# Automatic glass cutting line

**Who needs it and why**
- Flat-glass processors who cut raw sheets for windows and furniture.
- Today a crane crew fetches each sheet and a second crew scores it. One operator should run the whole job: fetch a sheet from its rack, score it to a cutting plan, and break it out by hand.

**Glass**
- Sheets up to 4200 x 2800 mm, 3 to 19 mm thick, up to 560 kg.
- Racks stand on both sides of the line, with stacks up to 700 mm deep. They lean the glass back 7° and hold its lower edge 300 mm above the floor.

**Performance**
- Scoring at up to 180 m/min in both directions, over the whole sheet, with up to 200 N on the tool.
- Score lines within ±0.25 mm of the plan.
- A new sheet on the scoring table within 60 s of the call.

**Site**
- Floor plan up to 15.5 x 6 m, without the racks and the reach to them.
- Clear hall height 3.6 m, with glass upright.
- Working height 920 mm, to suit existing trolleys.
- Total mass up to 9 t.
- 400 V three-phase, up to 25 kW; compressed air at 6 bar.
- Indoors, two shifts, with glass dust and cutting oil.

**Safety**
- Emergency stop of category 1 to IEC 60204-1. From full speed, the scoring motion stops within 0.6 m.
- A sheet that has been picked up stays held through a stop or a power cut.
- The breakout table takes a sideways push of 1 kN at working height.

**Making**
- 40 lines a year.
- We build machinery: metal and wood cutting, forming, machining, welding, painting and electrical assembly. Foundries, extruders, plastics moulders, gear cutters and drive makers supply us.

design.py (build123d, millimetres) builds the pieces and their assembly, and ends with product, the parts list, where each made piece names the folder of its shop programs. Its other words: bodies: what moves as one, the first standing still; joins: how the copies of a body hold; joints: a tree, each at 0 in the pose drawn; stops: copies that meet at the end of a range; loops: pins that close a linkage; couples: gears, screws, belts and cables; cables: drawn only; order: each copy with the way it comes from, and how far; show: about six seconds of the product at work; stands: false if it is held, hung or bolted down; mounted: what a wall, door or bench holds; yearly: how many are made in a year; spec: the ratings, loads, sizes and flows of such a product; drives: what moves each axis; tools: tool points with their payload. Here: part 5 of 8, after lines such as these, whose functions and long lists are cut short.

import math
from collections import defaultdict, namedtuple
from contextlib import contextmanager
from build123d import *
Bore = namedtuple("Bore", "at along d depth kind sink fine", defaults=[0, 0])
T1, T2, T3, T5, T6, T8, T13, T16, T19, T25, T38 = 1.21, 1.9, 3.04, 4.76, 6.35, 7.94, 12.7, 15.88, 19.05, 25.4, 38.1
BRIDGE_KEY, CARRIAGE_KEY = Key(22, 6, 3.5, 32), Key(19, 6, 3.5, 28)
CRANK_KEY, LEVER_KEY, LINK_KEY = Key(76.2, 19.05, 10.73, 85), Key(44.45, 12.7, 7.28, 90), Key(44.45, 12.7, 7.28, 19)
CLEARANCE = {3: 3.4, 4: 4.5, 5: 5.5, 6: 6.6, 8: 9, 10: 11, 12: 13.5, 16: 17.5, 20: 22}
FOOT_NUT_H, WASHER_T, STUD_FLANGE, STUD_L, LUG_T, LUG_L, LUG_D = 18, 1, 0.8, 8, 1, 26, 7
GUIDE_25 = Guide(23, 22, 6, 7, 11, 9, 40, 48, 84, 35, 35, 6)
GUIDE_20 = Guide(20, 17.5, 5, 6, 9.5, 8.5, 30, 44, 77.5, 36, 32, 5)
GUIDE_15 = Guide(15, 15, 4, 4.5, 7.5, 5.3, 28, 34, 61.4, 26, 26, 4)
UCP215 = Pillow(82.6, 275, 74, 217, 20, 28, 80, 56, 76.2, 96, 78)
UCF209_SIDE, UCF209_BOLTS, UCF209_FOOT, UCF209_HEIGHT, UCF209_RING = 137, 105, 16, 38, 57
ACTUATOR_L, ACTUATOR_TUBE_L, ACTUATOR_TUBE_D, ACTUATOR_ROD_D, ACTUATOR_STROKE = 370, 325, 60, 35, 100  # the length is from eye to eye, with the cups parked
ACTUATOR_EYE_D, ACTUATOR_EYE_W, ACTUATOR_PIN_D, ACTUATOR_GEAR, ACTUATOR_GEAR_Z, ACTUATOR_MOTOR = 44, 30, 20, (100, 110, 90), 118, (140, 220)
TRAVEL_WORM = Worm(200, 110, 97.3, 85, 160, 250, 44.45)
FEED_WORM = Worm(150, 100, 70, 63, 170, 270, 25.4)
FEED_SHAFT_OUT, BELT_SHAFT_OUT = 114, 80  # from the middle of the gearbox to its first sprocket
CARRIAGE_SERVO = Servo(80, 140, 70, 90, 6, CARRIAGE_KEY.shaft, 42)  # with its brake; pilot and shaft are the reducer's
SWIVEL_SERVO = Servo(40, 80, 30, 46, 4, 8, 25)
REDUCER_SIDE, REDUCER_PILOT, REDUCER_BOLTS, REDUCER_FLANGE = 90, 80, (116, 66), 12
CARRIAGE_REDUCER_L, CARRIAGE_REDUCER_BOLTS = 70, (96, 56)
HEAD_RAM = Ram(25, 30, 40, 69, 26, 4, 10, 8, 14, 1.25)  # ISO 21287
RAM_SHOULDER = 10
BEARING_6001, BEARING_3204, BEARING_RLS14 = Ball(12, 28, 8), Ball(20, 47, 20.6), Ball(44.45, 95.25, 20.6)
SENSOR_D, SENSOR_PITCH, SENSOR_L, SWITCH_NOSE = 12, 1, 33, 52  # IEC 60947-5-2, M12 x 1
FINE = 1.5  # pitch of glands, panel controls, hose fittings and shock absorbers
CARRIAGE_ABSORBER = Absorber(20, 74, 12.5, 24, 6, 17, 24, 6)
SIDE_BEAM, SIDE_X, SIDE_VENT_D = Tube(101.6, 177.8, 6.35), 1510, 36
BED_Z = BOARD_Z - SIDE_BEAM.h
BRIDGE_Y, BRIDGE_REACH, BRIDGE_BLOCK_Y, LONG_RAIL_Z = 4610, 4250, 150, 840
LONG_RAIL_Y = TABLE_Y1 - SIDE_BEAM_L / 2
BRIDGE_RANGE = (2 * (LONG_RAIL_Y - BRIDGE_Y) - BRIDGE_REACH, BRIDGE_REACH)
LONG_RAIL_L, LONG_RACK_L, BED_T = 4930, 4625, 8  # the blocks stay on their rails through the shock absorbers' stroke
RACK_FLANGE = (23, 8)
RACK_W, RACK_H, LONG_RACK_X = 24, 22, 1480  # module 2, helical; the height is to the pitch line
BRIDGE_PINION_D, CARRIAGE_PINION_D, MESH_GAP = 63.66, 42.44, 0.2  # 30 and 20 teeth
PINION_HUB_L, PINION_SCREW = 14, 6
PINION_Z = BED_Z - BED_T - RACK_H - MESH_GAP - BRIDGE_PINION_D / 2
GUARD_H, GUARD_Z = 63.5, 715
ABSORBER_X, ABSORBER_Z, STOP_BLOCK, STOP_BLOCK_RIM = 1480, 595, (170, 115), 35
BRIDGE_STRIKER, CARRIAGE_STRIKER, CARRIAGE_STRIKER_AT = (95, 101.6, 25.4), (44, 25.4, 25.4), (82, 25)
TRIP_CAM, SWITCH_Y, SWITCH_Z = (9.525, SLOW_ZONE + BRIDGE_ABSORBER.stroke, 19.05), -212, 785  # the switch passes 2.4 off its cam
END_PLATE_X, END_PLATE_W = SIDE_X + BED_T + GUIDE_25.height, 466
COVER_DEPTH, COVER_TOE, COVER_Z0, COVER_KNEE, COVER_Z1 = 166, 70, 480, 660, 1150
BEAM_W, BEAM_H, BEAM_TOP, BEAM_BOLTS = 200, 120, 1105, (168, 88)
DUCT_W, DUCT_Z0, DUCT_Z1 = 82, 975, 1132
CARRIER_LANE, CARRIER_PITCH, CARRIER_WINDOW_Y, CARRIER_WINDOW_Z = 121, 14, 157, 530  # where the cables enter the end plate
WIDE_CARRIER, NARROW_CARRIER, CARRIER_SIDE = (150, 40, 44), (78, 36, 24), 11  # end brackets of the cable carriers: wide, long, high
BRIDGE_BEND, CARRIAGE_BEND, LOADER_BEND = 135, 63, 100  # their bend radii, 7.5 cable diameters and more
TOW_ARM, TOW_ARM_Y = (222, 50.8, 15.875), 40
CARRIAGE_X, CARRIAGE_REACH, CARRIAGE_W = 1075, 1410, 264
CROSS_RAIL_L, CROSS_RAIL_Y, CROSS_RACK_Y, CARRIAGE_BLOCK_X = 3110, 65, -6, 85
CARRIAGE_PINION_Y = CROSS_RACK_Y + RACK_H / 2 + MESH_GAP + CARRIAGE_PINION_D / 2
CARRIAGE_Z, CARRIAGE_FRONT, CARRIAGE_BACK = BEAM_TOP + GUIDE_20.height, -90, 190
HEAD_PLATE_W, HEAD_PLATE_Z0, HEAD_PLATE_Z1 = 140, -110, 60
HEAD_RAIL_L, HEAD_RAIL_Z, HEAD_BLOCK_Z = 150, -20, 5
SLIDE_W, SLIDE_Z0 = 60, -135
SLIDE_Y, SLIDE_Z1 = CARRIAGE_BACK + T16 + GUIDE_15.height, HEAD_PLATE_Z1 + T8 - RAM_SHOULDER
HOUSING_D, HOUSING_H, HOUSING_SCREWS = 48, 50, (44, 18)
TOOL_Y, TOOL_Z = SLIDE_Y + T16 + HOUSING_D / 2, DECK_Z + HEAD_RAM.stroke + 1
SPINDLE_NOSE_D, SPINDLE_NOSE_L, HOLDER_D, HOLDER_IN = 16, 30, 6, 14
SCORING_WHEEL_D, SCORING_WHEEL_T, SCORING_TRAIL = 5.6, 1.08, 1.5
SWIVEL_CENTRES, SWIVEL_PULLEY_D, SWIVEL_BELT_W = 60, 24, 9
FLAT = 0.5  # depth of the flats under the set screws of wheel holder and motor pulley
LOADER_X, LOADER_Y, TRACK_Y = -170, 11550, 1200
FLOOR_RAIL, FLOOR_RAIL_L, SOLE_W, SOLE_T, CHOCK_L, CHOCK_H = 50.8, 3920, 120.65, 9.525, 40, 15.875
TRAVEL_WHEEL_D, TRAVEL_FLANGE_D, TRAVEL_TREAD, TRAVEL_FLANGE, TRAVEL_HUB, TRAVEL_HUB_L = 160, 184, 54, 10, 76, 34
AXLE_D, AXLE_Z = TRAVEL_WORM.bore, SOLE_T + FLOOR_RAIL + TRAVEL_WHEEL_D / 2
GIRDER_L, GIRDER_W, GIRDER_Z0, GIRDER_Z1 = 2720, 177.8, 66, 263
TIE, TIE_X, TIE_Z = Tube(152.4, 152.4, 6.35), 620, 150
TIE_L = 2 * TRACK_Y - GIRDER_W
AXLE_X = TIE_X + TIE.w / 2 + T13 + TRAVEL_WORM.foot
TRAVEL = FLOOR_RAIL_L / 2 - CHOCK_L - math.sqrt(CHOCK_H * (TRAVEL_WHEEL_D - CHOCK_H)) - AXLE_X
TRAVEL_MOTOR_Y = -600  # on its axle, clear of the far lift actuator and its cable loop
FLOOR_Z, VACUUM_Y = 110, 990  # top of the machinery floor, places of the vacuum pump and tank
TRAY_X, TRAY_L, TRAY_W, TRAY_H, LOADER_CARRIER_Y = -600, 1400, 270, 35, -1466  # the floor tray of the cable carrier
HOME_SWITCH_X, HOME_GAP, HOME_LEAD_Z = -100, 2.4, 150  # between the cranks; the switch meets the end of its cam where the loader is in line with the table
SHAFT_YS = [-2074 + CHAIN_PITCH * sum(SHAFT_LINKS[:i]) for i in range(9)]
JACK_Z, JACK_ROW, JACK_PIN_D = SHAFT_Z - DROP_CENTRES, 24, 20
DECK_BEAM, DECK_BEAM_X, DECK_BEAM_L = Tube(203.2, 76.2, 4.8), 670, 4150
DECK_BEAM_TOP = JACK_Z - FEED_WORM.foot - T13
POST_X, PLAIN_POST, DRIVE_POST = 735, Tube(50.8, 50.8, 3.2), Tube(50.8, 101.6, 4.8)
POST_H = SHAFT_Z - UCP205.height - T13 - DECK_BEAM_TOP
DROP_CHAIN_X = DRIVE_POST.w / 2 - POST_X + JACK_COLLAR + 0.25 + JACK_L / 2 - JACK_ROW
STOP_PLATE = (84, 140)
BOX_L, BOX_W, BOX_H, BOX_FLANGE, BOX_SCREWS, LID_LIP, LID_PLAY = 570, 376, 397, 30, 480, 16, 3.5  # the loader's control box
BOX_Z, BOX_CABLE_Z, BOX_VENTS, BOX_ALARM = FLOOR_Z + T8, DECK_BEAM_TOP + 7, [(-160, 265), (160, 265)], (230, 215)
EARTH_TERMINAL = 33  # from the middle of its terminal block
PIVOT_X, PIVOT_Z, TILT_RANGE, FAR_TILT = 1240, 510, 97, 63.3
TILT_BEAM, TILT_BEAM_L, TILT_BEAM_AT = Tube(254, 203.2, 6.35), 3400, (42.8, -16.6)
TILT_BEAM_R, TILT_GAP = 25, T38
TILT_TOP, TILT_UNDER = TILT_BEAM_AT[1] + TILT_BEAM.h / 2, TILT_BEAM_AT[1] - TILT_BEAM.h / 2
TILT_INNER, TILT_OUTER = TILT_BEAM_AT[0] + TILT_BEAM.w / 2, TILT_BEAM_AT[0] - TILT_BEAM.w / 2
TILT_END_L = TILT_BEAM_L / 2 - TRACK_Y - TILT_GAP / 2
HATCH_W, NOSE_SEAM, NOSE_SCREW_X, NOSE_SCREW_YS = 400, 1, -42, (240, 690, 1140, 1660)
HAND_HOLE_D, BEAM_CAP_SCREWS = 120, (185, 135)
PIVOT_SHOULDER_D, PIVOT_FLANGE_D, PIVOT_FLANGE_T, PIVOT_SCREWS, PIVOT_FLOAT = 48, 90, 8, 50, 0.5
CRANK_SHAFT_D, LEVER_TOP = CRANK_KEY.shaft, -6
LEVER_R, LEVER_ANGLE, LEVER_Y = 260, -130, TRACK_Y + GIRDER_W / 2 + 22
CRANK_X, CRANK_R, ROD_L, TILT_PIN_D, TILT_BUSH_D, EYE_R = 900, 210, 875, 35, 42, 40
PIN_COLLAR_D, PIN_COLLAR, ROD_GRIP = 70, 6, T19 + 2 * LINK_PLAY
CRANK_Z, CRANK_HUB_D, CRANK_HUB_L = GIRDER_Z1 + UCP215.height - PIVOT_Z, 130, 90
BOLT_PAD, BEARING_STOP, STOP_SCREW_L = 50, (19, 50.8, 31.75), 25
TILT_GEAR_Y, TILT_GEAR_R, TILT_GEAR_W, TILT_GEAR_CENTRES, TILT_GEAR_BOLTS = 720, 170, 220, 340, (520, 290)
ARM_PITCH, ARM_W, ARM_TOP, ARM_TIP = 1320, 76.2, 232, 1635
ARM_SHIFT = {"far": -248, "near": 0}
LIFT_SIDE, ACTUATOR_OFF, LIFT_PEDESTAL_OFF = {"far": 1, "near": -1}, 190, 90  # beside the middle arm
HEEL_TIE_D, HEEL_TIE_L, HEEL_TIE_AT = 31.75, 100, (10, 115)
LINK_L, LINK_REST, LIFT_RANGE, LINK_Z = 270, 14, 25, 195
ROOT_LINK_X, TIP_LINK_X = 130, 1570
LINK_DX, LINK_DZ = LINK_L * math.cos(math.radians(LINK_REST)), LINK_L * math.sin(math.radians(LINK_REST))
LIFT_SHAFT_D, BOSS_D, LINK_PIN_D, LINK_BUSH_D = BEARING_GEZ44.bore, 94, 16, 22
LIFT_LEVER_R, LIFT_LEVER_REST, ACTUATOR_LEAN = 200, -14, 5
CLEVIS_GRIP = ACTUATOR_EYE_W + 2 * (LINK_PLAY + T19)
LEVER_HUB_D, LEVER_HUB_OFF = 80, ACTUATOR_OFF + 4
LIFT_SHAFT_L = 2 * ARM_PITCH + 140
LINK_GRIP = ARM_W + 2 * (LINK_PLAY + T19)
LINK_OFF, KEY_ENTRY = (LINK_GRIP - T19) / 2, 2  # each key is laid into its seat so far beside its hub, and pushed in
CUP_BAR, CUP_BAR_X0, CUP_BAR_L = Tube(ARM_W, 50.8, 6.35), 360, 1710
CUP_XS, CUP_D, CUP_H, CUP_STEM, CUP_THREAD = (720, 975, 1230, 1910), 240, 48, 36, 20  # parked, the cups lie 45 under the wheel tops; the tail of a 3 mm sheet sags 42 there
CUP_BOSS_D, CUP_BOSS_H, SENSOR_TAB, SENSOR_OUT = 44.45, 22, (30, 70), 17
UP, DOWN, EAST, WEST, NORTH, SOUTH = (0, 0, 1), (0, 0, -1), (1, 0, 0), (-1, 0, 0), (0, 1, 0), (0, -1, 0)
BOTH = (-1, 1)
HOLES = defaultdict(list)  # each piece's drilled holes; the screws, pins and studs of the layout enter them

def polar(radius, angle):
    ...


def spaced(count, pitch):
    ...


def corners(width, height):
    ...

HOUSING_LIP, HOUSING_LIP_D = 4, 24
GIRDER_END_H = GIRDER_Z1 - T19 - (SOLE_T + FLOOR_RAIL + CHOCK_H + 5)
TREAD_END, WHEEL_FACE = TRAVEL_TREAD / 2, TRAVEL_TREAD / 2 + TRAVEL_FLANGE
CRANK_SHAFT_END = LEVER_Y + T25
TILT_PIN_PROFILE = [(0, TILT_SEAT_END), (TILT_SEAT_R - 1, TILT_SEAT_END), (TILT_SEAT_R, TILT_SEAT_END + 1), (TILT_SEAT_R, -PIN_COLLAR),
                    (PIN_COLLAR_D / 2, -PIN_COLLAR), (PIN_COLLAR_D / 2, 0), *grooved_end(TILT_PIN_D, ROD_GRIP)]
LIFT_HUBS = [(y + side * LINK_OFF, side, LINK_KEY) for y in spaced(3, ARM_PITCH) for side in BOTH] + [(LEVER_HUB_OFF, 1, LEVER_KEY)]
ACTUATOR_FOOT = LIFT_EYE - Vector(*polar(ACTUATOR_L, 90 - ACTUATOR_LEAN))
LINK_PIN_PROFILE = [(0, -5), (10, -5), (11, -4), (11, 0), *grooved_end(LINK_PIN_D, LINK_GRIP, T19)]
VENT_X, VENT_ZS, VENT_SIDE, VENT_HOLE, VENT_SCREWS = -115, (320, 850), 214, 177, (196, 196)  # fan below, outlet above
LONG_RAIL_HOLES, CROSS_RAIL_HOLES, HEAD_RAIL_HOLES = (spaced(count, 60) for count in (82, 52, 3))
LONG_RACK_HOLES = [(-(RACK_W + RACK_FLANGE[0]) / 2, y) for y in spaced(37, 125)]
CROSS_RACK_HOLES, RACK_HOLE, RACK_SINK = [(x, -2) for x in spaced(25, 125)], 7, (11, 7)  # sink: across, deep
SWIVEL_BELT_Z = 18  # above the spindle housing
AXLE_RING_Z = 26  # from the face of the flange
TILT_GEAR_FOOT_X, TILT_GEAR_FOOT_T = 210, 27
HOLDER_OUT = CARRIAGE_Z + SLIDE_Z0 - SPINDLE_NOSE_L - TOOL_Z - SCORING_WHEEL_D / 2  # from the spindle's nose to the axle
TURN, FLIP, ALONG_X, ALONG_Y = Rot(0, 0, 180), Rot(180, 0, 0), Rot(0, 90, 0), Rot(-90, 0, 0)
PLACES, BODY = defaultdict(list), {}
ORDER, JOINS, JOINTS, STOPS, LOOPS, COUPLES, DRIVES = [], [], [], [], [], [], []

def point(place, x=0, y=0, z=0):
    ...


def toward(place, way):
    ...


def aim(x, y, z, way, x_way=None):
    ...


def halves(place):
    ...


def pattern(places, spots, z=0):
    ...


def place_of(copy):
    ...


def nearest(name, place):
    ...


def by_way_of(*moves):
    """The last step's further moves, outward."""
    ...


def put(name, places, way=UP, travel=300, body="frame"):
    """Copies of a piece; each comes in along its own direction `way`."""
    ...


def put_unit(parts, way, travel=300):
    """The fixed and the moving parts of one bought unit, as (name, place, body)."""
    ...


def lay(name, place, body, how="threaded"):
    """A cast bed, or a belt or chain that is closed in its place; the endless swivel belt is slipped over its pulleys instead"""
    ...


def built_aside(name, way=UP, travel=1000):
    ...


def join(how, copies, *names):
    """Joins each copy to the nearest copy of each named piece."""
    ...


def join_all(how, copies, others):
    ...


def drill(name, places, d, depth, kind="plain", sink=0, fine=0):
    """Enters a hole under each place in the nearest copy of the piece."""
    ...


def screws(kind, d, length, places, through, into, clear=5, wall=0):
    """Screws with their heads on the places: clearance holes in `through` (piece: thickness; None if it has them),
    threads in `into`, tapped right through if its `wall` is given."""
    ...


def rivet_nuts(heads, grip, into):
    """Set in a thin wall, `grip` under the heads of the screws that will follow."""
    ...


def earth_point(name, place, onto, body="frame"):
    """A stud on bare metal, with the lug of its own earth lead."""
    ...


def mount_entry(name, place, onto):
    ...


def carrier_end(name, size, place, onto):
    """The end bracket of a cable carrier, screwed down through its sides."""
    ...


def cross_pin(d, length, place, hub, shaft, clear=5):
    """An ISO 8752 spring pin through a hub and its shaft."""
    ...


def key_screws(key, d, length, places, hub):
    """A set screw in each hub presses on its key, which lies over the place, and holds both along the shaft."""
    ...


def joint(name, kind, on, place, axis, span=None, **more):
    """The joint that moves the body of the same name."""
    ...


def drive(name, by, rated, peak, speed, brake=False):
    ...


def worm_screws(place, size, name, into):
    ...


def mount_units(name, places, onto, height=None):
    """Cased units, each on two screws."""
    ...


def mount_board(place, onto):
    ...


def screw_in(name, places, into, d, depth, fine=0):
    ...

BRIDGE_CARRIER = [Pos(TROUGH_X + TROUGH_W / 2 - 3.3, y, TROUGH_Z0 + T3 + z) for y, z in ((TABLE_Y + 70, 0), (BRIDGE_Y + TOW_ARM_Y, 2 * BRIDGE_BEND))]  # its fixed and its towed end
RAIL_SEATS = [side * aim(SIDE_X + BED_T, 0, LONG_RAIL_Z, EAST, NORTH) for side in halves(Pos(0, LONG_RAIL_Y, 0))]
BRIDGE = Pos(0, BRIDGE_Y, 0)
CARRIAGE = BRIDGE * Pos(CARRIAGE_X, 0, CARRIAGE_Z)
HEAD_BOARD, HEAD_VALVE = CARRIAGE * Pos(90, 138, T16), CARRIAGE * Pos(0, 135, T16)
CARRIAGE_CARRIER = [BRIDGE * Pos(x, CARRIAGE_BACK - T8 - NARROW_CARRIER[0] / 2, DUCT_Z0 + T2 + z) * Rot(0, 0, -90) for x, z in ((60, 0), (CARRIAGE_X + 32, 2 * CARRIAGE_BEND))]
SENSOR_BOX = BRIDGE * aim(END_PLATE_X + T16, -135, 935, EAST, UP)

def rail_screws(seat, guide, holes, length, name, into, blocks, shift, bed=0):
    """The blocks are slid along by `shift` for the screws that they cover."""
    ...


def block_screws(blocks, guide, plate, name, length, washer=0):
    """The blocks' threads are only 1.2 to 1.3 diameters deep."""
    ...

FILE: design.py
def lay_out_bridge():
    ends, beam = halves(BRIDGE), BRIDGE * Pos(0, 0, BEAM_TOP - BEAM_H / 2)
    for side, seat, end in zip(halves(Pos(0, LONG_RAIL_Y, 0)), RAIL_SEATS, ends):
        rack = side * Pos(LONG_RACK_X, 0, BED_Z - BED_T)
        join("glue", [lay(name, place, "frame", "poured") for name, place in (("Rail bed", seat), ("Rack bed", rack))], "Side beam")
        blocks = [("Bridge block", end * aim(SIDE_X + BED_T, y, LONG_RAIL_Z, EAST, NORTH), "bridge") for y in spaced(2, 2 * BRIDGE_BLOCK_Y)]
        blocks = put_unit([("Long rail", seat, "frame"), *blocks], UP)[1:]
        rail_screws(seat, GUIDE_25, LONG_RAIL_HOLES, 30, "Long rail", "Side beam", blocks, 100, BED_T)
        put("Long rack", [rack], EAST)
        screws("Cap screw", 6, 25, pattern([rack * FLIP], LONG_RACK_HOLES, RACK_FLANGE[1]), {"Long rack": RACK_FLANGE[1], None: BED_T}, "Side beam", RACK_H)
        by_way_of(toward(side, (300, 0, 0)))
        put("Rack guard", [side * Pos(SIDE_X + 1.5, 0, GUARD_Z)], EAST)
        screws("Button screw", 6, 10, [side * aim(SIDE_X + 3, y, GUARD_Z + 21, EAST) for y in spaced(4, 1600)], {"Rack guard": 3}, "Side beam")
        put("End plate", [end * Pos(END_PLATE_X, 0, PINION_Z)], EAST, body="bridge")
        block_screws(blocks, GUIDE_25, "End plate", "Bridge block", 22)
    put("Bridge beam", [beam], body="bridge")
    heads = [end * aim(END_PLATE_X + T16, 0, BEAM_TOP - BEAM_H / 2, EAST, NORTH) for end in ends]
    put("Beam shim", pattern(heads, [(0, 0)], -T16), NORTH, body="bridge")
    screws("Cap screw", 10, 40, pattern(heads, corners(*BEAM_BOLTS)), {"End plate": T16, "Beam shim": T2}, "Bridge beam")
    joint("bridge", "slide", "frame", BRIDGE * Pos(SIDE_X, 0, LONG_RAIL_Z), NORTH, BRIDGE_RANGE)
    reach, y, z = CARRIAGE_REACH + CARRIAGE_STRIKER_AT[0] + CARRIAGE_STRIKER[0] / 2, CARRIAGE_STRIKER_AT[1], BEAM_TOP + GUIDE_20.height / 2
    nuts = [BRIDGE * aim(side * (END_PLATE_X + T16), y, z, (side, 0, 0)) for side in BOTH]
    drill("End plate", nuts, CARRIAGE_ABSORBER.thread, T16 + 4, "tapped", fine=FINE)
    absorbers = put("Carriage absorber", [BRIDGE * aim(side * reach, y, z, (-side, 0, 0)) for side in BOTH], DOWN, 100, "bridge")
    put("Carriage absorber nut", [nut * FLIP for nut in nuts], DOWN, 60, "bridge")
    for name, y, z in (("Proximity switch", SWITCH_Y, SWITCH_Z), ("Carriage switch", -CROSS_RAIL_Y, BEAM_TOP + 25)):
        screw_in(name, [end * aim(END_PLATE_X + T16, y, z, EAST) for end in ends], "End plate", SENSOR_D, T16 + 4, SENSOR_PITCH)
    earth_point("bridge", BRIDGE * aim(END_PLATE_X + T16, CARRIER_LANE - 0.75 * CARRIER_PITCH, CARRIER_WINDOW_Z + 90, EAST, UP), "End plate", "bridge")
    mount_entry("Bridge cable entry", BRIDGE * aim(END_PLATE_X, CARRIER_WINDOW_Y, CARRIER_WINDOW_Z, WEST, NORTH), "End plate")
    mount_units("Sensor box", [SENSOR_BOX], "End plate")
    for name, end in zip(("near pinion", "far pinion"), ends):
        seat = end * aim(END_PLATE_X + T16, 0, PINION_Z, EAST, NORTH)
        unit = put_unit([("Bridge servo", seat, "bridge"), ("Bridge servo shaft", seat * Rot(0, 0, -90), name)], UP)
        pinion = put("Bridge pinion", [end * Pos(LONG_RACK_X, 0, PINION_Z) * ALONG_X], DOWN, 60, name)
        by_way_of((0, 0, -150), (0, -800, 0))
        key_screws(BRIDGE_KEY, PINION_SCREW, PINION_SCREW, [end * Pos(LONG_RACK_X + (RACK_W + PINION_HUB_L) / 2, 0, PINION_Z) * FLIP], "Bridge pinion")
        screws("Cap screw", 8, 25, pattern([seat], corners(*REDUCER_BOLTS), REDUCER_FLANGE), {None: REDUCER_FLANGE}, "End plate", wall=T16)
        joint(name, "hinge", "bridge", Pos(*point(seat)), EAST)
        COUPLES.append({"follows": name, "drive": "bridge", "ratio": 360 / (math.pi * BRIDGE_PINION_D), "between": [*pinion, nearest("Long rack", seat)], "unit": True})
    drive("bridge", unit, 850, 2550, 3000, True)  # the force of both servos, 4.8 N m each at 3:1; "by" names only the far one
    arm = Pos(END_PLATE_X - TOW_ARM[0] / 2, *point(BRIDGE_CARRIER[1], z=-TOW_ARM[2] / 2)[1:])
    with built_aside("bridge tow arm", SOUTH, 700):
        put("Bridge tow arm", [arm], body="bridge")
        carrier_end("Bridge carrier end", WIDE_CARRIER, BRIDGE_CARRIER[1], "Bridge tow arm")
    screws("Cap screw", 6, 30, [arm * aim(TOW_ARM[0] / 2 + T16, y, 0, EAST) for y in spaced(2, 30)], {"End plate": T16}, "Bridge tow arm")
    strikers = pattern(halves(BRIDGE), [(END_PLATE_X - BRIDGE_STRIKER[0] / 2, 0)], ABSORBER_Z)
    for striker, way in zip(strikers, (NORTH, SOUTH)):
        put("Bridge striker", [striker], way, body="bridge")
    heads = [striker * aim(BRIDGE_STRIKER[0] / 2 + T16, y, 0, EAST) for striker in strikers for y in spaced(2, 70)]
    screws("Cap screw", 12, 45, heads, {"End plate": T16}, "Bridge striker")
    ducts = pattern([BRIDGE], [(x, BEAM_W / 2) for x in spaced(2, END_PLATE_X)], DUCT_Z0)
    put("Cable duct", ducts, NORTH, body="bridge")
    screws("Button screw", 6, 12, [d * aim(x, T2, 70, NORTH) for d in ducts for x in spaced(3, 650)], {"Cable duct": T2}, "Bridge beam")
    carrier_end("Carriage carrier end", NARROW_CARRIER, CARRIAGE_CARRIER[0], "Cable duct")
    blocks = []
    for y in spaced(2, 2 * CROSS_RAIL_Y):
        seat = BRIDGE * Pos(0, y, BEAM_TOP)
        riders = [("Carriage block", seat * Pos(CARRIAGE_X + side * CARRIAGE_BLOCK_X, 0, 0), "carriage") for side in BOTH]
        blocks += put_unit([("Cross rail", seat, "bridge"), *riders], UP)[1:]
        rail_screws(seat, GUIDE_20, CROSS_RAIL_HOLES, 20, "Cross rail", "Bridge beam", blocks[-2:], -270)
    rack = BRIDGE * Pos(0, CROSS_RACK_Y, BEAM_TOP)
    put("Cross rack", [rack], body="bridge")
    screws("Cap screw", 6, 30, pattern([rack], CROSS_RACK_HOLES, RACK_W - RACK_SINK[1]), {None: RACK_W - RACK_SINK[1]}, "Bridge beam", wall=13)
    with built_aside("carriage plate"):
        put("Carriage plate", [CARRIAGE], body="carriage")
        spots = pattern([CARRIAGE], [(side * CARRIAGE_STRIKER_AT[0], CARRIAGE_STRIKER_AT[1]) for side in BOTH])
        strikers = put("Carriage striker", pattern(spots, [(0, 0)], -CARRIAGE_STRIKER[2] / 2), DOWN, body="carriage")
        screws("Cap screw", 8, 25, pattern(spots, [(x, 0) for x in spaced(2, 22)], T16), {"Carriage plate": T16}, "Carriage striker")
    block_screws(blocks, GUIDE_20, "Carriage plate", "Carriage block", 22, WASHER_T)
    span = (-CARRIAGE_REACH - CARRIAGE_X, CARRIAGE_REACH - CARRIAGE_X)
    joint("carriage", "slide", "bridge", CARRIAGE, EAST, span)
    STOPS.extend({"joint": "carriage", "at": at, "between": list(pair)} for at, *pair in zip(span, strikers, absorbers))
    seat = CARRIAGE * Pos(0, CARRIAGE_PINION_Y, T16)
    with built_aside("carriage servo"):
        unit = put_unit([("Carriage servo", seat, "carriage"), ("Carriage servo shaft", seat, "carriage pinion")], UP)
        pinion = put("Carriage pinion", [middle := seat * Pos(0, 0, 10 - CARRIAGE_SERVO.shaft_l)], DOWN, body="carriage pinion")
        key_screws(CARRIAGE_KEY, PINION_SCREW, PINION_SCREW, [middle * Pos(0, 0, (RACK_W - 3 + PINION_HUB_L) / 2) * ALONG_X], "Carriage pinion")
    screws("Cap screw", 6, 25, pattern([seat], corners(*CARRIAGE_REDUCER_BOLTS), REDUCER_FLANGE), {None: REDUCER_FLANGE}, "Carriage plate", wall=T16)
    joint("carriage pinion", "hinge", "carriage", seat, UP)
    COUPLES.append({"follows": "carriage pinion", "drive": "carriage", "ratio": -360 / (math.pi * CARRIAGE_PINION_D), "between": [*pinion, "Cross rack-1"], "unit": True})
    drive("carriage", unit, 235, 900, 3000, True)  # 750 W at full speed; 7.2 N m peak at 3:1
    mount_units("Pressure valve", [HEAD_VALVE * Rot(0, 0, 90)], "Carriage plate")
    mount_board(HEAD_BOARD, "Carriage plate")
    lay_out_head()
    with built_aside("hood"):
        put("Hood wrap", [CARRIAGE], body="carriage")
        for side, name in zip(BOTH, ("Left hood cheek", "Right hood cheek")):
            join("weld", put(name, [CARRIAGE * Pos(side * CARRIAGE_W / 2, 0, 0)], (side, 0, 0), body="carriage"), "Hood wrap")
    for side, name in zip(BOTH, ("Left hood cheek", "Right hood cheek")):
        screws("Button screw", 5, 12, [CARRIAGE * aim(side * (CARRIAGE_W / 2 + T1), y, T16 / 2, (side, 0, 0)) for y in (-20, 150)], {name: T1}, "Carriage plate")
    for name, end in zip(("near", "far"), ends):
        cover = end * Pos(END_PLATE_X, 0, COVER_Z0)
        with built_aside(f"{name} end cover", toward(end, EAST)):
            put("Cover shell", [cover], body="bridge")
            for side in BOTH:
                join("weld", put("Cover side", [cover * Pos(0, side * (END_PLATE_W + T2) / 2, 0)], (0, side, 0), body="bridge"), "Cover shell")
        heads = [cover * aim(T16 / 2, side * (END_PLATE_W / 2 + T2), z, (0, side, 0)) for side in BOTH for z in (100, 580)]
        screws("Button screw", 5, 12, heads, {"Cover side": T2}, "End plate")


def lay_out_head():
    with built_aside("head plate", NORTH):
        flank = CARRIAGE_CARRIER[1] * aim(-NARROW_CARRIER[0] / 2, 0, NARROW_CARRIER[2] / 2, WEST, NORTH)
        put("Head plate", [CARRIAGE * Pos(0, CARRIAGE_BACK, 0)], body="carriage")
        put("Carrier spacer", [flank], DOWN, body="carriage")
        put("Carriage carrier end", CARRIAGE_CARRIER[1:], EAST, body="carriage")
        screws("Cap screw", 4, 30, pattern([flank], [(x, 0) for x in spaced(2, 20)], T8 + T16), {"Head plate": T16, "Carrier spacer": T8}, "Carriage carrier end")
    screws("Cap screw", 6, 30, [CARRIAGE * aim(x, CARRIAGE_BACK + T16, T16 / 2, NORTH) for x in spaced(2, 100)], {"Head plate": T16}, "Carriage plate")
    seat = CARRIAGE * aim(0, CARRIAGE_BACK + T16, HEAD_RAIL_Z, NORTH, UP)
    block = put_unit([("Head rail", seat, "carriage"), ("Head block", seat * Pos(HEAD_BLOCK_Z - HEAD_RAIL_Z, 0, 0), "stroke")], UP)[1:]
    rail_screws(seat, GUIDE_15, HEAD_RAIL_HOLES, 20, "Head rail", "Head plate", block, -65)
    put("Head slide", [CARRIAGE * Pos(0, SLIDE_Y, SLIDE_Z0)], NORTH, body="stroke")
    block_screws(block, GUIDE_15, "Head slide", "Head block", 20)
    base = CARRIAGE * Pos(0, TOOL_Y, SLIDE_Z0)
    top, nose = base * Pos(0, 0, HOUSING_H), base * Pos(0, 0, -SPINDLE_NOSE_L)
    motor, wheel = top * Pos(0, SWIVEL_CENTRES, 0) * FLIP, nose * Pos(0, SCORING_TRAIL, -HOLDER_OUT) * ALONG_X
    with built_aside("swivel head", NORTH):
        put("Spindle housing", [base], body="stroke")
        rings = []
        for z in (HOUSING_LIP + BEARING_6001.width / 2, HOUSING_H - BEARING_6001.width / 2):
            if rings:
                put("Bearing spacer", [base * Pos(0, 0, (HOUSING_LIP + HOUSING_H) / 2)], body="stroke")
            rings += put_unit([("Spindle bearing", base * Pos(0, 0, z), "stroke"), ("Spindle bearing ring", base * Pos(0, 0, z), "swivel")], UP)[1:]
        join_all("press", put("Spindle", [base], DOWN, body="swivel"), rings)
        put("Swivel motor plate", [top], body="stroke")
        screws("Cap screw", 4, 16, pattern([top], corners(HOUSING_SCREWS[0], 28), T6), {"Swivel motor plate": T6}, "Spindle housing")
        driven = put("Spindle pulley", [top * Pos(0, 0, SWIVEL_BELT_Z)], body="swivel")
        cross_pin(3, SPINDLE_NOSE_D, top * aim(0, 0, T6 + 2.3, EAST), "Spindle pulley", "Spindle", 30)
        drill("Spindle", [nose * FLIP], HOLDER_D, HOLDER_IN + 3, "reamed")
        put_unit([("Wheel holder", nose, "swivel"), ("Scoring wheel", wheel, "scoring wheel")], DOWN)
        screws("Set screw", 4, 5, [nose * aim(SPINDLE_NOSE_D / 2 - FLAT, 0, HOLDER_IN / 2, EAST)], {}, "Spindle", wall=8)
    heads = pattern([base * aim(0, HOUSING_D / 2, 18, NORTH, EAST)], corners(*HOUSING_SCREWS))
    screws("Cap screw", 5, 55, heads, {"Spindle housing": HOUSING_D}, "Head slide")
    screw_in("Oil nozzle", [base * aim(0, HOUSING_D / 2, 18, NORTH, WEST)], "Spindle housing", 4, 5.5)
    swivel = put_unit([("Swivel servo", motor, "stroke"), ("Swivel servo shaft", motor, "swivel rotor")], UP, 30)
    heads = pattern([motor], [polar(SWIVEL_SERVO.circle / 2, 45 + 90 * i) for i in range(4)], 8)
    screws("Cap screw", SWIVEL_SERVO.screw, 14, heads, {"Swivel servo": 8}, "Swivel motor plate", wall=T6)
    driver = put("Motor pulley", [top * Pos(0, SWIVEL_CENTRES, SWIVEL_BELT_Z)], body="swivel rotor")
    screws("Set screw", 4, 8, [top * aim(SWIVEL_SERVO.shaft / 2 - FLAT + 8, SWIVEL_CENTRES, SWIVEL_BELT_Z, EAST)], {}, "Motor pulley")
    band = lay("Swivel belt", top * Pos(0, 0, SWIVEL_BELT_Z) * Rot(0, 0, 90), "stroke")
    screw_in("Glass sensor", [top * Pos(0, SWIVEL_CENTRES + 38, T6)], "Swivel motor plate", SENSOR_D, T6 + 4, SENSOR_PITCH)
    shelf = CARRIAGE * Pos(0, CARRIAGE_BACK, HEAD_PLATE_Z1)
    put("Cylinder shelf", [shelf], body="carriage")
    screws("Cap screw", 5, 20, pattern([shelf], [(x, T16 / 2) for x in spaced(2, 90)], T8), {"Cylinder shelf": T8}, "Head plate")
    ram = CARRIAGE * Pos(0, SLIDE_Y + T16 / 2, HEAD_PLATE_Z1 + T8)
    drill("Head slide", [ram * Pos(0, 0, -RAM_SHOULDER)], HEAD_RAM.stud, HEAD_RAM.stud_l + 2.5, "tapped")
    stroke = put_unit([("Scoring cylinder", ram * FLIP, "carriage"), ("Scoring piston", ram * FLIP, "stroke")], DOWN)
    screws("Cap screw", 4, 75, pattern([ram], corners(HEAD_RAM.holes, HEAD_RAM.holes), HEAD_RAM.length), {"Scoring cylinder": HEAD_RAM.length}, "Cylinder shelf")
    screw_in("Oil cup", [shelf * Pos(-48, 58, T8)], "Cylinder shelf", 8, T8 + 3)
    joint("stroke", "slide", "carriage", ram, DOWN, (0, HEAD_RAM.stroke))
    joint("swivel", "hinge", "stroke", base, UP, (-180, 180))
    joint("swivel rotor", "hinge", "stroke", motor, DOWN)
    joint("scoring wheel", "hinge", "swivel", wheel, UP)
    COUPLES.append({"follows": "swivel rotor", "drive": "swivel", "between": driver + driven, "belt": band})
    drive("stroke", stroke, 200, 290, 200)
    drive("swivel", swivel, 0.32, 0.95, 3000)


LOADER = Pos(LOADER_X, LOADER_Y, 0)
TILT = {"far": FAR_TILT, "near": 0}
LOADER_SIDES = dict(zip(TILT, halves(LOADER)))
PIVOTS = {side: half * Pos(-PIVOT_X, 0, PIVOT_Z) for side, half in LOADER_SIDES.items()}
BEAMS = {side: pivot * Rot(0, -TILT[side], 0) for side, pivot in PIVOTS.items()}
ARMS = {side: [beam * Pos(0, ARM_SHIFT[side] + y, 0) for y in spaced(3, ARM_PITCH)] for side, beam in BEAMS.items()}
ACTUATORS = {side: ARMS[side][1] * Pos(ACTUATOR_FOOT.X, way * ACTUATOR_OFF, ACTUATOR_FOOT.Y) * Rot(0, ACTUATOR_LEAN, 0) for side, way in LIFT_SIDE.items()}
TRAVEL_MOTOR = LOADER * aim(-AXLE_X, TRAVEL_MOTOR_Y, AXLE_Z, WEST, UP)
MANIFOLD = aim(TILT_INNER, 500, -62, EAST, UP)  # on the inner face of a tilting beam
LOADER_CARRIER = [LOADER * Pos(-50, LOADER_CARRIER_Y, T3 + T8 + z) * Rot(0, 0, -90) for z in (0, 2 * LOADER_BEND)]
HOME_SWITCH = LOADER * Pos(HOME_SWITCH_X, SENSOR_TAB[0] / 2 - SENSOR_TAB[1] - TRACK_Y - GIRDER_W / 2, T3 + TRIP_CAM[2] + HOME_GAP + SWITCH_NOSE)
FEED_MOTOR = LOADER * Pos(DROP_CHAIN_X + 2 * JACK_ROW + FEED_SHAFT_OUT, SHAFT_YS[0], JACK_Z)
LOADER_STOPS = [LOADER * aim(side * (POST_X + (STOP_PLATE[0] - post.w) / 2), SHAFT_YS[-1] + post.h / 2, 700, NORTH, WEST) for side, post in zip(BOTH, (DRIVE_POST, PLAIN_POST))]
BOX = LOADER * Pos(0, 0, BOX_Z)
BOX_GEAR = {  # places on its gear plate
    "Inverter": [(x, 78) for x in (-235, -149, 149, 235)], "Tilt inverter": [(x, 78) for x in spaced(2, 106)],
    **{name: [(x, -104)] for name, x in (("Terminal block", -200), ("Pump starter", -110), ("Buffered supply", -52), ("PLC", 55), ("Brake relays", 180))},
}
BOX_VENT_SEATS = [BOX * aim(x, BOX_W / 2, z, NORTH, WEST) for x, z in BOX_VENTS]
ALARM_SEAT = BOX * aim(BOX_ALARM[0], -BOX_W / 2, BOX_ALARM[1], SOUTH, EAST)


def lay_out_chassis():
    tracks, sides, body = pattern(halves(LOADER), [(0, TRACK_Y)]), halves(LOADER), "travel"
    put("Rail sole", pattern(tracks, [(0, 0)], SOLE_T / 2))
    drill("Rail sole", pattern(tracks, [(x, y) for x in spaced(5, 900) for y in spaced(2, SOLE_W - 36)], SOLE_T), CLEARANCE[10], SOLE_T + 1)  # for floor anchors
    join("weld", put("Floor rail", pattern(tracks, [(0, 0)], SOLE_T + FLOOR_RAIL / 2)), "Rail sole")  # in stitches, 50 in every 300, so that it stays straight
    join("weld", put("Wheel chock", pattern(tracks, [(x, 0) for x in spaced(2, FLOOR_RAIL_L - CHOCK_L)], SOLE_T + FLOOR_RAIL + CHOCK_H / 2)), "Floor rail")
    join("weld", put("Carrier tray", [LOADER * Pos(TRAY_X, -TRACK_Y - SOLE_W / 2, 0)]), "Rail sole")
    join("weld", put("Carrier seat", [LOADER_CARRIER[0] * Pos(0, 0, -T8)]), "Carrier tray")
    cam = HOME_SWITCH * Pos(-LOADER_X - TRIP_CAM[1] / 2, 0, -SWITCH_NOSE - HOME_GAP - TRIP_CAM[2] / 2) * Rot(0, 0, 90)
    join("weld", put("Trip cam", [cam]), "Carrier tray")
    carrier_end("Loader carrier end", NARROW_CARRIER, LOADER_CARRIER[0], "Carrier seat")
    joint(body, "slide", "frame", LOADER * Pos(0, TRACK_Y, SOLE_T + FLOOR_RAIL), EAST, (-TRAVEL, TRAVEL), lifts_off=True)
    with built_aside("loader chassis"):
        floor = put("Machinery floor", [LOADER * Pos(0, 0, FLOOR_Z - T19)], body=body)
        ties = join_all("weld", put("Chassis tie", pattern(sides, [(TIE_X, 0)], TIE_Z), EAST, body=body), floor)
        for track in tracks:
            web = (GIRDER_W - T13) / 2
            inner = join_all("weld", put("Inner girder web", [track * Pos(0, -web, GIRDER_Z0)], NORTH, body=body), ties + floor)
            top = join_all("weld", put("Girder top", [track * Pos(0, 0, GIRDER_Z1 - T19)], body=body), inner)
            feet = [half for block in pattern(halves(track), [(CRANK_X - PIVOT_X, 0)], GIRDER_Z1) for half in halves(block)]
            join_all("weld", put("Bolt pad", pattern(feet, [(UCP215.bolts / 2, 0)], -T19 - T25), DOWN, body=body), top)
            stops = pattern(feet, [((UCP215.length - BEARING_STOP[0]) / 2 + STOP_SCREW_L, 0)], BEARING_STOP[2] / 2)
            join_all("weld", put("Bearing stop", stops, body=body), top)
            outer = join_all("weld", put("Outer girder web", [track * Pos(0, web, GIRDER_Z0)], NORTH, body=body), top)
            join_all("weld", put("Axle boss", [track * Pos(side * AXLE_X, GIRDER_W / 2, AXLE_Z) * ALONG_Y for side in BOTH], body=body), outer)
            ends = [end * Pos(GIRDER_L / 2 - T6, 0, GIRDER_Z1 - T19 - GIRDER_END_H / 2) * ALONG_X for end in halves(track)]
            join_all("weld", put("Girder end", ends, body=body), inner + outer)
            join_all("weld", put("Tilt bracket", pattern(halves(track), [(-PIVOT_X, 0)], PIVOT_Z), body=body), top)
            join_all("weld", put("Stool", pattern(halves(track), [(DECK_BEAM_X, 0)], (GIRDER_Z1 + DECK_BEAM_TOP - DECK_BEAM.h) / 2), body=body), top)
        beams = [LOADER * Pos(side * DECK_BEAM_X, (SHAFT_YS[0] + SHAFT_YS[-1]) / 2, DECK_BEAM_TOP - DECK_BEAM.h / 2) for side in BOTH]
        put("Deck beam", beams, body=body)
        join("weld", [f"Stool-{i}" for i in range(1, 5)], "Deck beam")
        for name, side in (("Drive post", -1), ("Plain post", 1)):
            posts = [(side * POST_X, y) for y in SHAFT_YS]
            join("weld", put(name, pattern([LOADER], posts, DECK_BEAM_TOP + POST_H / 2), body=body), "Deck beam")
            join("weld", put("Post cap", pattern([LOADER], posts, DECK_BEAM_TOP + POST_H), body=body), name)
        for seat, name in zip(LOADER_STOPS, ("Drive post", "Plain post")):
            join("weld", put("Stop plate", [seat], body=body), name)
        join("weld", put("Feed motor pad", [FEED_MOTOR * Pos(-30, 0, -FEED_WORM.foot - T13)], body=body), "Deck beam")
        join("weld", put("Gearmotor pad", [TRAVEL_MOTOR * Pos(0, 0, -TRAVEL_WORM.foot - T13)], body=body), "Chassis tie")
        earth_point("loader", LOADER * aim(BOX_GEAR["Terminal block"][0][0] + EARTH_TERMINAL, -350, FLOOR_Z, UP, NORTH), "Machinery floor", body)
        x, _, z = point(LOADER_CARRIER[1], z=-TOW_ARM[2] / 2)
        join("weld", put("Loader tow arm", [Pos(x, LOADER_Y - TRACK_Y - (GIRDER_W + TOW_ARM[0]) / 2, z) * Rot(0, 0, -90)], EAST, body=body), "Outer girder web")
        join("weld", put("Sensor tab", [HOME_SWITCH * Pos(0, 0, -T6) * TURN], NORTH, body=body), "Outer girder web")
        screw_in("Proximity switch", [HOME_SWITCH], "Sensor tab", SENSOR_D, T6 + 4, SENSOR_PITCH)
        carrier_end("Loader carrier end", NARROW_CARRIER, LOADER_CARRIER[1], "Loader tow arm")
        motor = put_unit([("Travel gearmotor", TRAVEL_MOTOR, body), ("Travel gearmotor hub", TRAVEL_MOTOR * ALONG_Y, "far axle")], UP)
        worm_screws(TRAVEL_MOTOR, TRAVEL_WORM, "Travel gearmotor", "Gearmotor pad")
        for (side, half), at in zip(LOADER_SIDES.items(), (-TRAVEL, TRAVEL)):
            name, axle = f"{side} axle", half * Pos(-AXLE_X, 0, AXLE_Z)
            seats = [end * aim(0, TIE_L / 2 - AXLE_RING_Z, 0, SOUTH, EAST) for end in halves(axle)]
            for seat in seats:
                put_unit([("Axle bearing", seat, body), ("Axle bearing ring", seat, name)], UP)
            screws("Bolt", 12, 30, pattern(seats, corners(UCF209_BOLTS, UCF209_BOLTS), UCF209_FOOT - AXLE_RING_Z), {"Axle bearing": UCF209_FOOT}, "Inner girder web", 60)
            wheels = put("Travel wheel", [end * Pos(0, TRACK_Y, 0) * ALONG_Y for end in halves(axle)], NORTH, body=name)
            join_all("press", put("Travel axle", [axle], NORTH, 3000, name), motor[1:] * (side == "far"))
            screws("Set screw", 6, 6, pattern(halves(axle), [(0, TIE_L / 2 - AXLE_RING_Z - 19)], AXLE_D / 2 + 6), {}, "Axle bearing ring")
            for end in halves(axle):
                cross_pin(12, 75, end * Pos(0, TRACK_Y + TREAD_END + TRAVEL_HUB_L / 2, 0) * FLIP, "Travel wheel", "Travel axle")
                seat = end * Pos(0, TRACK_Y + (GIRDER_W - BEARING_RLS14.width) / 2, 0) * ALONG_Y
                outer, inner = put_unit([("Outer axle bearing", seat, body), ("Outer axle bearing ring", seat, name)], UP)
                JOINS.extend([[outer, nearest("Axle boss", seat), "press"], [inner, nearest("Travel axle", seat), "press"]])
            joint(name, "hinge", body, Pos(*point(axle)), NORTH)
            COUPLES.append({"follows": name, "drive": body, "between": [wheels[0], nearest("Floor rail", place_of(wheels[0]))], "friction": True})
            STOPS.append({"joint": body, "at": at, "between": [wheels[0], nearest("Wheel chock", place_of(wheels[0]))]})
    drive(body, motor, 2200, 3400, 235, True)
    for name, half in zip(("Vacuum pump", "Vacuum tank"), sides):
        mount_units(name, [half * Pos(0, VACUUM_Y, FLOOR_Z) * Rot(0, 0, 90)], "Machinery floor", 400)


def lay_out_control_box():
    """The loader's inverters and controls, under a welded hood between the tilt motors."""
    body = "travel"
    with built_aside("loader gear plate"):
        put("Loader gear plate", [BOX], body=body)
        for name, spots in BOX_GEAR.items():
            mount_units(name, pattern([BOX], spots), "Loader gear plate")
    with built_aside("control box hood"):
        walls = put("Box cable wall", [BOX], body=body)
        ends = join_all("weld", put("Box end", pattern(halves(BOX), [(BOX_L / 2, 0)]), body=body), walls)
        join_all("weld", put("Box fan wall", [BOX * TURN], body=body), ends)
        for name, seat in zip(("Filter fan", "Outlet filter"), BOX_VENT_SEATS):
            put(name, [seat], body=body)
            screws("Cap screw", 4, 10, pattern([seat * FLIP], corners(*VENT_SCREWS), T3), {"Box fan wall": T3}, name)
            by_way_of((0, -100, 0), (0, 0, BOX_H))
        put("Vacuum alarm", [ALARM_SEAT], body=body)
        put("Button nut", [ALARM_SEAT * Pos(0, 0, -T3)], DOWN, 100, body)
        by_way_of((0, 0, BOX_H))
        mount_entry("Loader cable entry", LOADER * aim(0, -BOX_W / 2, BOX_CABLE_Z, SOUTH, EAST), "Box cable wall")
    lid_heads = []
    for name, half in zip(("Box cable wall", "Box fan wall"), halves(BOX)):
        feet, heads = (pattern([half], [(x, T3 - BOX_W / 2 + side * 0.6 * BOX_FLANGE) for x in spaced(2, BOX_SCREWS)], z) for side, z in zip(BOTH, (T3, BOX_H + T2)))
        screws("Cap screw", 6, 25, feet, {name: T3, "Loader gear plate": T8}, "Machinery floor", wall=T19)
        by_way_of(toward(half, (0, -40, 0)), (0, 0, 1000))
        rivet_nuts(heads, T2, name)
        lid_heads += heads
    put("Box lid", [BOX * Pos(0, 0, BOX_H + T2) * FLIP], DOWN, body=body)
    screws("Button screw", 6, 16, lid_heads, {"Box lid": T2}, "Rivet nut")


def weld_arm(arm, body):
    with built_aside(f"arm {len(PLACES['Arm back']) + 1}", toward(arm, UP)):
        strips = put("Arm back", [arm], body=body)
        cheeks = join_all("weld", put("Arm cheek", [arm * Pos(0, (T6 - ARM_W) / 2, 0)], SOUTH, body=body), strips)
        strips = strips + join_all("weld", put("Arm belly", [arm], NORTH, body=body), cheeks)
        cheeks = cheeks + join_all("weld", put("Arm cheek", [arm * Pos(0, (ARM_W - T6) / 2, 0)], NORTH, body=body), strips)
        join_all("weld", put("Arm boss", [arm * Pos(ROOT_LINK_X, 0, LINK_Z) * ALONG_Y], body=body), cheeks)
        join_all("weld", put("Heel tie", [arm * Pos(HEEL_TIE_AT[0], 0, HEEL_TIE_AT[1])], NORTH, body=body), cheeks)
    return cheeks


def clip_on(pin, d, grip):
    join_all("snap", put(f"Circlip {d}", [place_of(pin) * Pos(0, 0, grip + 0.05)], UP, 10, BODY[pin]), [pin])


def grease_pin(name, end, d, depth):
    """A nipple in the end of a pin; its bore opens into the bush at this depth."""
    screw_in("Grease nipple", [end], name, 6, 7)
    if all(hole.kind == "tapped" for hole in HOLES[name]):
        local = place_of(nearest(name, end)).inverse() * end
        HOLES[name] += [Bore(tuple(point(local)), tuple(toward(local, DOWN)), 4, depth + 2, "plain"),
                        Bore((0, d / 2, point(local, z=-depth)[2]), SOUTH, 3, d / 2, "plain")]


def tilt_pin(back, plate, body):
    """Pressed into a lever or crank from the rod's side, and bolted from the back."""
    seat = back * Pos(0, 0, T25 + PIN_COLLAR)
    join("press", put("Tilt pin", [seat], UP, 70, body), plate)
    put("Pin washer", [back * FLIP], UP, 30, body)
    screws("Bolt", 16, 25, [back * FLIP * Pos(0, 0, T6)], {None: T6 + 1}, "Tilt pin")
    grease_pin("Tilt pin", seat * Pos(0, 0, TILT_PIN_PROFILE[-1][1]), TILT_PIN_D, 16)

def tilt_linkage(tilt):
    """The lever's eye, and the angles of crank and rod, at this tilt."""
    eye = Vector(*polar(LEVER_R, LEVER_ANGLE + tilt))
    reach = eye - Vector(CRANK_X, CRANK_Z)
    crank = math.degrees(math.atan2(reach.Y, reach.X) + math.acos((reach.length**2 + CRANK_R**2 - ROD_L**2) / (2 * reach.length * CRANK_R)))
    rod = Vector(*polar(CRANK_R, crank)) - reach
    return eye, crank % 360, math.degrees(math.atan2(rod.Y, rod.X))


def fit_nose(beam, body):
    drill("Middle tilt beam", [beam * aim(TILT_OUTER, 0, TILT_BEAM_AT[1], WEST)], 25, T8)
    for name, ys in (("Right beam nose", [-y for y in NOSE_SCREW_YS]), ("Left beam nose", NOSE_SCREW_YS), ("Beam hatch", spaced(2, HATCH_W - 80))):
        put(name, [beam], WEST, 200, body)
        heads = [beam * aim(NOSE_SCREW_X, y, z, way) for y in ys for z, way in ((TILT_TOP + T2, UP), (TILT_UNDER - T2, DOWN))]
        middle = 2 * sum(abs(y) < TRACK_Y for y in ys)
        screws("Button screw", 6, 8, heads[:middle], {name: T2}, "Middle tilt beam")
        screws("Button screw", 6, 8, heads[middle:], {name: T2}, "End tilt beam")


def pin_beam(beam, rings, body):
    """The pivot pins go in through the ends of the beam, which are then capped."""
    for end, ring in zip(BOTH, rings):
        out = (0, end, 0)
        seat, face = beam * aim(0, end * (TRACK_Y + TILT_GAP / 2 + T19), 0, out, EAST), beam * aim(TILT_BEAM_AT[0], end * TILT_BEAM_L / 2, TILT_BEAM_AT[1], out, EAST)
        join_all("glue", put("Pivot pin", [seat * FLIP], DOWN, 1000, body), [ring])  # with retaining compound
        screws("Cap screw", 6, 20, pattern([seat], corners(PIVOT_SCREWS, PIVOT_SCREWS), PIVOT_FLANGE_T), {"Pivot pin": PIVOT_FLANGE_T}, "Outer fork plate", 1000, T19)
        put("Beam cap", [beam * Pos(0, end * (TILT_BEAM_L + T3) / 2, 0)], out, 500, body)
        screws("Button screw", 6, 12, pattern([face], corners(*BEAM_CAP_SCREWS), T3), {"Beam cap": T3}, "Beam rib", 500, T13)


def lay_out_tilt(side):
    """A tilting beam with its arms, and the gearmotor, cranks and rods that swing it."""
    body, beam, pivot, cranks = f"{side} tilt", BEAMS[side], PIVOTS[side], f"{side} crank"
    bearings, centre = pattern([pivot], [(0, y) for y in spaced(2, 2 * TRACK_Y)]), pivot * Pos(CRANK_X, 0, CRANK_Z)
    (eye, crank_angle, rod_angle), (_, crank_flat, rod_flat), (_, crank_up, rod_up) = map(tilt_linkage, (TILT[side], 0, TILT_RANGE))
    gear, blocks = centre * Pos(0, TILT_GEAR_Y, 0), pattern([centre], [(0, y) for y in spaced(2, 2 * TRACK_Y)])
    motor = put_unit([("Tilt gearmotor", gear, "travel"), ("Tilt gearmotor hub", gear * ALONG_Y, cranks)], UP, 1000)
    heads = pattern([gear * Pos(TILT_GEAR_FOOT_X, 0, 0)], corners(*TILT_GEAR_BOLTS), FLOOR_Z + TILT_GEAR_FOOT_T - PIVOT_Z - CRANK_Z)
    screws("Bolt", 16, 45, heads, {"Tilt gearmotor": TILT_GEAR_FOOT_T}, "Machinery floor", wall=T19)
    for block, way in zip(blocks, (SOUTH, NORTH)):
        put_unit([("Crank bearing", block, "travel"), ("Crank bearing ring", block * aim(0, 0, 0, way, UP), cranks)], UP)
    feet = [half * Pos(0, 0, -UCP215.height) for block in blocks for half in halves(block)]
    screws("Bolt", UCP215.bolt, 70, pattern(feet, [(UCP215.bolts / 2, 0)], UCP215.foot), {"Crank bearing": UCP215.foot, "Girder top": T19}, "Bolt pad", wall=T25)
    screws("Set screw", 16, STOP_SCREW_L, [foot * aim(UCP215.length / 2 + STOP_SCREW_L, 0, BEARING_STOP[2] / 2, EAST) for foot in feet], {}, "Bearing stop")
    shaft = centre * Rot(0, -crank_angle, 0)
    keyed = shaft * Rot(0, -90, 0)
    join_all("press", put("Crank shaft", [keyed], NORTH if side == "far" else SOUTH, 3000, cranks), motor[1:])
    screws("Set screw", 8, 10, pattern(halves(centre), [(0, TRACK_Y - (UCP215.body + UCP215.ring_l) / 4)], CRANK_SHAFT_D / 2 + 10), {}, "Crank bearing ring")
    for end in BOTH:
        with built_aside(f"{cranks} {(end + 3) // 2}", toward(centre, (0, end, 0)), 200):
            hub = put("Crank hub", [shaft * aim(0, end * (CRANK_SHAFT_END - CRANK_HUB_L / 2), 0, (0, end, 0), WEST)], body=cranks)
            join_all("weld", put("Crank", [shaft * Pos(0, end * (LEVER_Y + T25 / 2), 0)], (0, end, 0), body=cranks), hub)
            tilt_pin(shaft * aim(CRANK_R, end * LEVER_Y, 0, (0, end, 0)), "Crank", cranks)
        put("Crank key", [middle := keyed * Pos(0, end * (CRANK_SHAFT_END - CRANK_KEY.length / 2), 0)], (0, end, 0), 1000, cranks)
        key_screws(CRANK_KEY, 10, 20, [middle], "Crank hub")
        by_way_of(toward(keyed, (0, 0, 40)), toward(centre, (0, end * 1000, 0)))
    rings = []
    for bearing in bearings:
        outer, inner = put_unit([("Pivot bearing", bearing * ALONG_Y, "travel"), ("Pivot bearing ring", bearing * ALONG_Y, body)], UP, 50)
        join("press", [outer], "Tilt bracket")
        rings.append(inner)
    with built_aside(f"{side} tilting beam", toward(pivot, (-0.6, 0, 0.8)), 3000):
        spine = beam * Pos(TILT_BEAM_AT[0], 0, TILT_BEAM_AT[1])
        tubes = put("Middle tilt beam", [spine], body=body)
        for end in BOTH:
            fork, out = beam * Pos(0, end * TRACK_Y, 0), (0, end, 0)
            with built_aside(f"{side} fork {(end + 3) // 2}", toward(beam, out), 100):
                saddle = put("Fork saddle", [fork], body=body)
                inner, outer = (join_all("weld", put(name, [fork * Pos(0, way * (TILT_GAP + T19) / 2, 0)], (0, way, 0), body=body), saddle)
                                for name, way in (("Inner fork plate", -end), ("Outer fork plate", end)))
            join_all("weld", saddle + inner, tubes[:1])
            tube = spine * Pos(0, end * (TILT_BEAM_L - TILT_END_L) / 2, 0) * Rot(90 - 90 * end, 0, 0)
            tubes += join_all("weld", put("End tilt beam", [tube], NORTH, 100, body), saddle + outer)
            join_all("weld", put("Beam rib", [beam * Pos(0, end * (TILT_BEAM_L - T13) / 2, 0)], out, 100, body), tubes[-1:])
            join_all("weld", put("Tilt lever", [beam * Pos(0, end * (LEVER_Y + T25 / 2), 0)], DOWN, body=body), tubes[-1:])
        for arm, y in zip(ARMS[side], spaced(3, ARM_PITCH)):
            join_all("weld", weld_arm(arm, body), tubes[:1] if abs(ARM_SHIFT[side] + y) < TRACK_Y else [nearest("End tilt beam", arm)])
        middle, way = ARMS[side][1], LIFT_SIDE[side]
        join_all("weld", put("Lift pedestal", [middle * Pos(0, way * LIFT_PEDESTAL_OFF, 0)], body=body), tubes[:1])
        for y in spaced(2, CLEVIS_GRIP - T19):
            join_all("weld", put("Actuator lug", [middle * Pos(0, way * ACTUATOR_OFF + y, 0)], DOWN, body=body), tubes[:1])
        for end in BOTH:
            tilt_pin(pivot * aim(eye.X, end * LEVER_Y, eye.Y, (0, end, 0)), "Tilt lever", body)
        mount_units("Beam manifold", [beam * MANIFOLD], "Middle tilt beam")
        fit_nose(beam, body)
    pin_beam(beam, rings, body)
    joint(body, "hinge", "travel", pivot, SOUTH, (-TILT[side], TILT_RANGE - TILT[side]))
    joint(cranks, "hinge", "travel", centre, SOUTH, (math.floor(crank_flat - crank_angle), math.ceil(crank_up - crank_angle)))
    for end in BOTH:
        name, head = f"{side} rod {(end + 3) // 2}", pivot * Pos(eye.X, 0, eye.Y) * Rot(0, -rod_angle, 0)
        link = head * Pos(0, end * (LEVER_Y + T25 + PIN_COLLAR + ROD_GRIP / 2), 0)
        with built_aside(name, toward(pivot, (0, end, 0)), 500):
            put("Tilt rod", [link], body=name)
            join_all("press", put("Rod bush", [link * Pos(x, 0, 0) * ALONG_Y for x in (0, ROD_L)], body=name), [nearest("Tilt rod", link)])
        for x in (0, ROD_L):
            clip_on(nearest("Tilt pin", link * Pos(x, 0, 0)), TILT_PIN_D, ROD_GRIP)
        joint(name, "hinge", body, link, SOUTH, (math.floor(rod_up - rod_angle + TILT[side] - TILT_RANGE), math.ceil(rod_flat - rod_angle + TILT[side])))
        LOOPS.append({"between": [name, cranks], "at": point(link, ROD_L), "axis": list(NORTH)})
    drive(body, motor, 9500, 14000, 12, True)  # the gearmotor turns the cranks; these are its 8000 N m at the beam, at the worst leverage


def actuator_pin(side, z, fork):
    seat = ACTUATORS[side] * aim(0, LIFT_SIDE[side] * CLEVIS_GRIP / 2, z, (0, -LIFT_SIDE[side], 0))
    cheek = nearest(fork, seat)
    pin, = join_all("press", put("Actuator pin", [seat], DOWN, CLEVIS_GRIP + 10, BODY[cheek]), [cheek])
    clip_on(pin, ACTUATOR_PIN_D, CLEVIS_GRIP)


def lay_out_actuator(side):
    """The actuator that turns a lift shaft, pinned between two lugs and two levers."""
    foot, case, rod, lift = ACTUATORS[side], f"{side} actuator", f"{side} actuator rod", f"{side} lift"
    unit = put_unit([("Lift actuator", foot, case), ("Lift actuator rod", foot, rod)], EAST, 70)
    by_way_of(*[toward(BEAMS[side], move) for move in [(0, -230, 0)] * (side == "near") + [(0, 0, 700)]])
    actuator_pin(side, 0, "Actuator lug")
    raised = Vector(ROOT_LINK_X, LINK_Z) + Vector(*polar(LIFT_LEVER_R, LIFT_LEVER_REST + LIFT_RANGE)) - ACTUATOR_FOOT
    joint(case, "hinge", f"{side} tilt", foot, NORTH, (-2, 2))
    joint(rod, "slide", case, foot, UP, (0, math.ceil(raised.length - ACTUATOR_L)))
    LOOPS.append({"between": [rod, lift], "at": point(foot, z=ACTUATOR_L), "axis": list(NORTH)})
    drive(rod, unit, 10000, 15000, 31, True)  # 1900 N m and more at the lift shaft


def lay_out_cup_lift(side):
    """Three cup bars on parallel links, raised together by one shaft."""
    on, body, free = f"{side} tilt", f"{side} lift", -LIFT_SIDE[side]
    roots, tips = ([arm * Pos(x, 0, LINK_Z) * Rot(0, -LINK_REST, 0) for arm in ARMS[side]] for x in (ROOT_LINK_X, TIP_LINK_X))
    centre, rings = ARMS[side][1] * Pos(ROOT_LINK_X, 0, LINK_Z), []
    for arm, root, tip in zip(ARMS[side], roots, tips):
        outer, inner = put_unit([("Lift bearing", root * ALONG_Y, on), ("Lift bearing ring", root * ALONG_Y, body)], UP, 60)
        by_way_of(toward(arm, (0, 0, 500)))
        join("press", [outer], "Arm boss")
        rings.append(inner)
        join_all("press", put("Link bush", [tip * ALONG_Y], UP, 100, on), [nearest("Arm cheek", arm * Pos(0, y, 0)) for y in BOTH])
    seat = centre * aim(0, -free * (LIFT_PEDESTAL_OFF + T13 / 2 + AXLE_RING_Z), 0, (0, -free, 0), (free, 0, 0))
    put_unit([("Axle bearing", seat, on), ("Axle bearing ring", seat, body)], UP)
    screws("Bolt", 12, 30, pattern([seat], corners(UCF209_BOLTS, UCF209_BOLTS), UCF209_FOOT - AXLE_RING_Z), {"Axle bearing": UCF209_FOOT}, "Lift pedestal", 60)
    lay_out_actuator(side)
    shaft = roots[1] * Rot(0, 0, 90 + 90 * free)
    put("Root link", pattern(roots, [(0, way * LINK_OFF) for way in BOTH]), body=body)
    with built_aside(f"{body} fork", toward(ARMS[side][1], UP), 300):
        hub = put("Lever hub", [shaft * aim(0, LEVER_HUB_OFF, 0, NORTH, UP)], body=body)
        for way in BOTH:
            lever = centre * Rot(0, -LIFT_LEVER_REST, 0) * Pos(0, way * (CLEVIS_GRIP - T19) / 2 - free * ACTUATOR_OFF, 0)
            join_all("weld", put("Lift lever", [lever], (0, way, 0), 50, body), hub)
    join_all("glue", put("Lift shaft", [shaft], NORTH, LIFT_SHAFT_L + 100, body), rings)  # with retaining compound
    screws("Set screw", 6, 6, [seat * aim(0, LIFT_SHAFT_D / 2 + 6, 19, NORTH)], {}, "Axle bearing ring")
    for y, way, key in LIFT_HUBS:
        name, hub = ("Link key", "Root link") if key is LINK_KEY else ("Lever key", "Lever hub")
        put(name, [shaft * Pos(0, y, 0)], (0, way, 0), key.length + KEY_ENTRY / 2, body)
        by_way_of(toward(shaft, (0, 0, 100)))
        key_screws(key, 8, 16, [shaft * Pos(0, y, 0)], hub)
    joint(body, "hinge", on, roots[1], SOUTH, (0, LIFT_RANGE))
    actuator_pin(side, ACTUATOR_L, "Lift lever")
    for i, (arm, root, tip) in enumerate(zip(ARMS[side], roots, tips), 1):
        name, follower = f"{side} cup bar {i}", f"{side} tip links {i}"
        bar, eyes = arm * Pos(CUP_BAR_X0 + CUP_BAR_L / 2, 0, LINK_Z + LINK_DZ), pattern([root, tip], [(LINK_L, 0)])
        with built_aside(name, toward(arm, UP), 400):
            tube = put("Cup bar", [bar], body=name)
            join_all("weld", put("Bar cap", [end * Pos(CUP_BAR_L / 2, 0, 0) * ALONG_X for end in halves(bar)], body=name), tube)
            face = arm * Pos(0, 0, LINK_Z + LINK_DZ + CUP_BAR.h / 2)
            join_all("weld", put("Cup boss", pattern([face], [(x, 0) for x in CUP_XS], CUP_BOSS_H / 2), body=name), tube)
            tab = face * Pos(STACK_SENSOR_X, ARM_W / 2 + SENSOR_OUT, 0)
            join_all("weld", put("Sensor tab", [tab], body=name), tube)
            join_all("press", put("Link bush", [eye * ALONG_Y for eye in eyes], body=name), tube)
            put("Suction cup", pattern([face], [(x, 0) for x in CUP_XS], CUP_BOSS_H), body=name)
            put("Hose fitting", [arm * aim(BAR_PORT_X, ARM_W / 2, LINK_Z + LINK_DZ, NORTH)], body=name)
            screw_in("Glass sensor", [tab * FLIP], "Sensor tab", SENSOR_D, T6 + 4, SENSOR_PITCH)
        _, outer = put("Tip link", pattern([tip], [(0, -free * LINK_OFF), (0, free * LINK_OFF)]), DOWN, 100, follower)
        for seat, link in ((eyes[0], nearest("Root link", root * Pos(0, free * LINK_OFF, 0))), (eyes[1], outer), (tip, outer)):
            pin, = join_all("press", put("Link pin", [seat * aim(0, free * LINK_GRIP / 2, 0, (0, -free, 0))], DOWN, LINK_GRIP + 10, BODY[link]), [link])
            clip_on(pin, LINK_PIN_D, LINK_GRIP)
            grease_pin("Link pin", place_of(pin) * Pos(0, 0, LINK_PIN_PROFILE[0][1]) * FLIP, LINK_PIN_D, 36)
        joint(name, "hinge", body, eyes[0], SOUTH, (-LIFT_RANGE, 0))
        joint(follower, "hinge", on, tip, SOUTH, (0, LIFT_RANGE))
        LOOPS.append({"between": [name, follower], "at": point(eyes[1]), "axis": list(NORTH)})
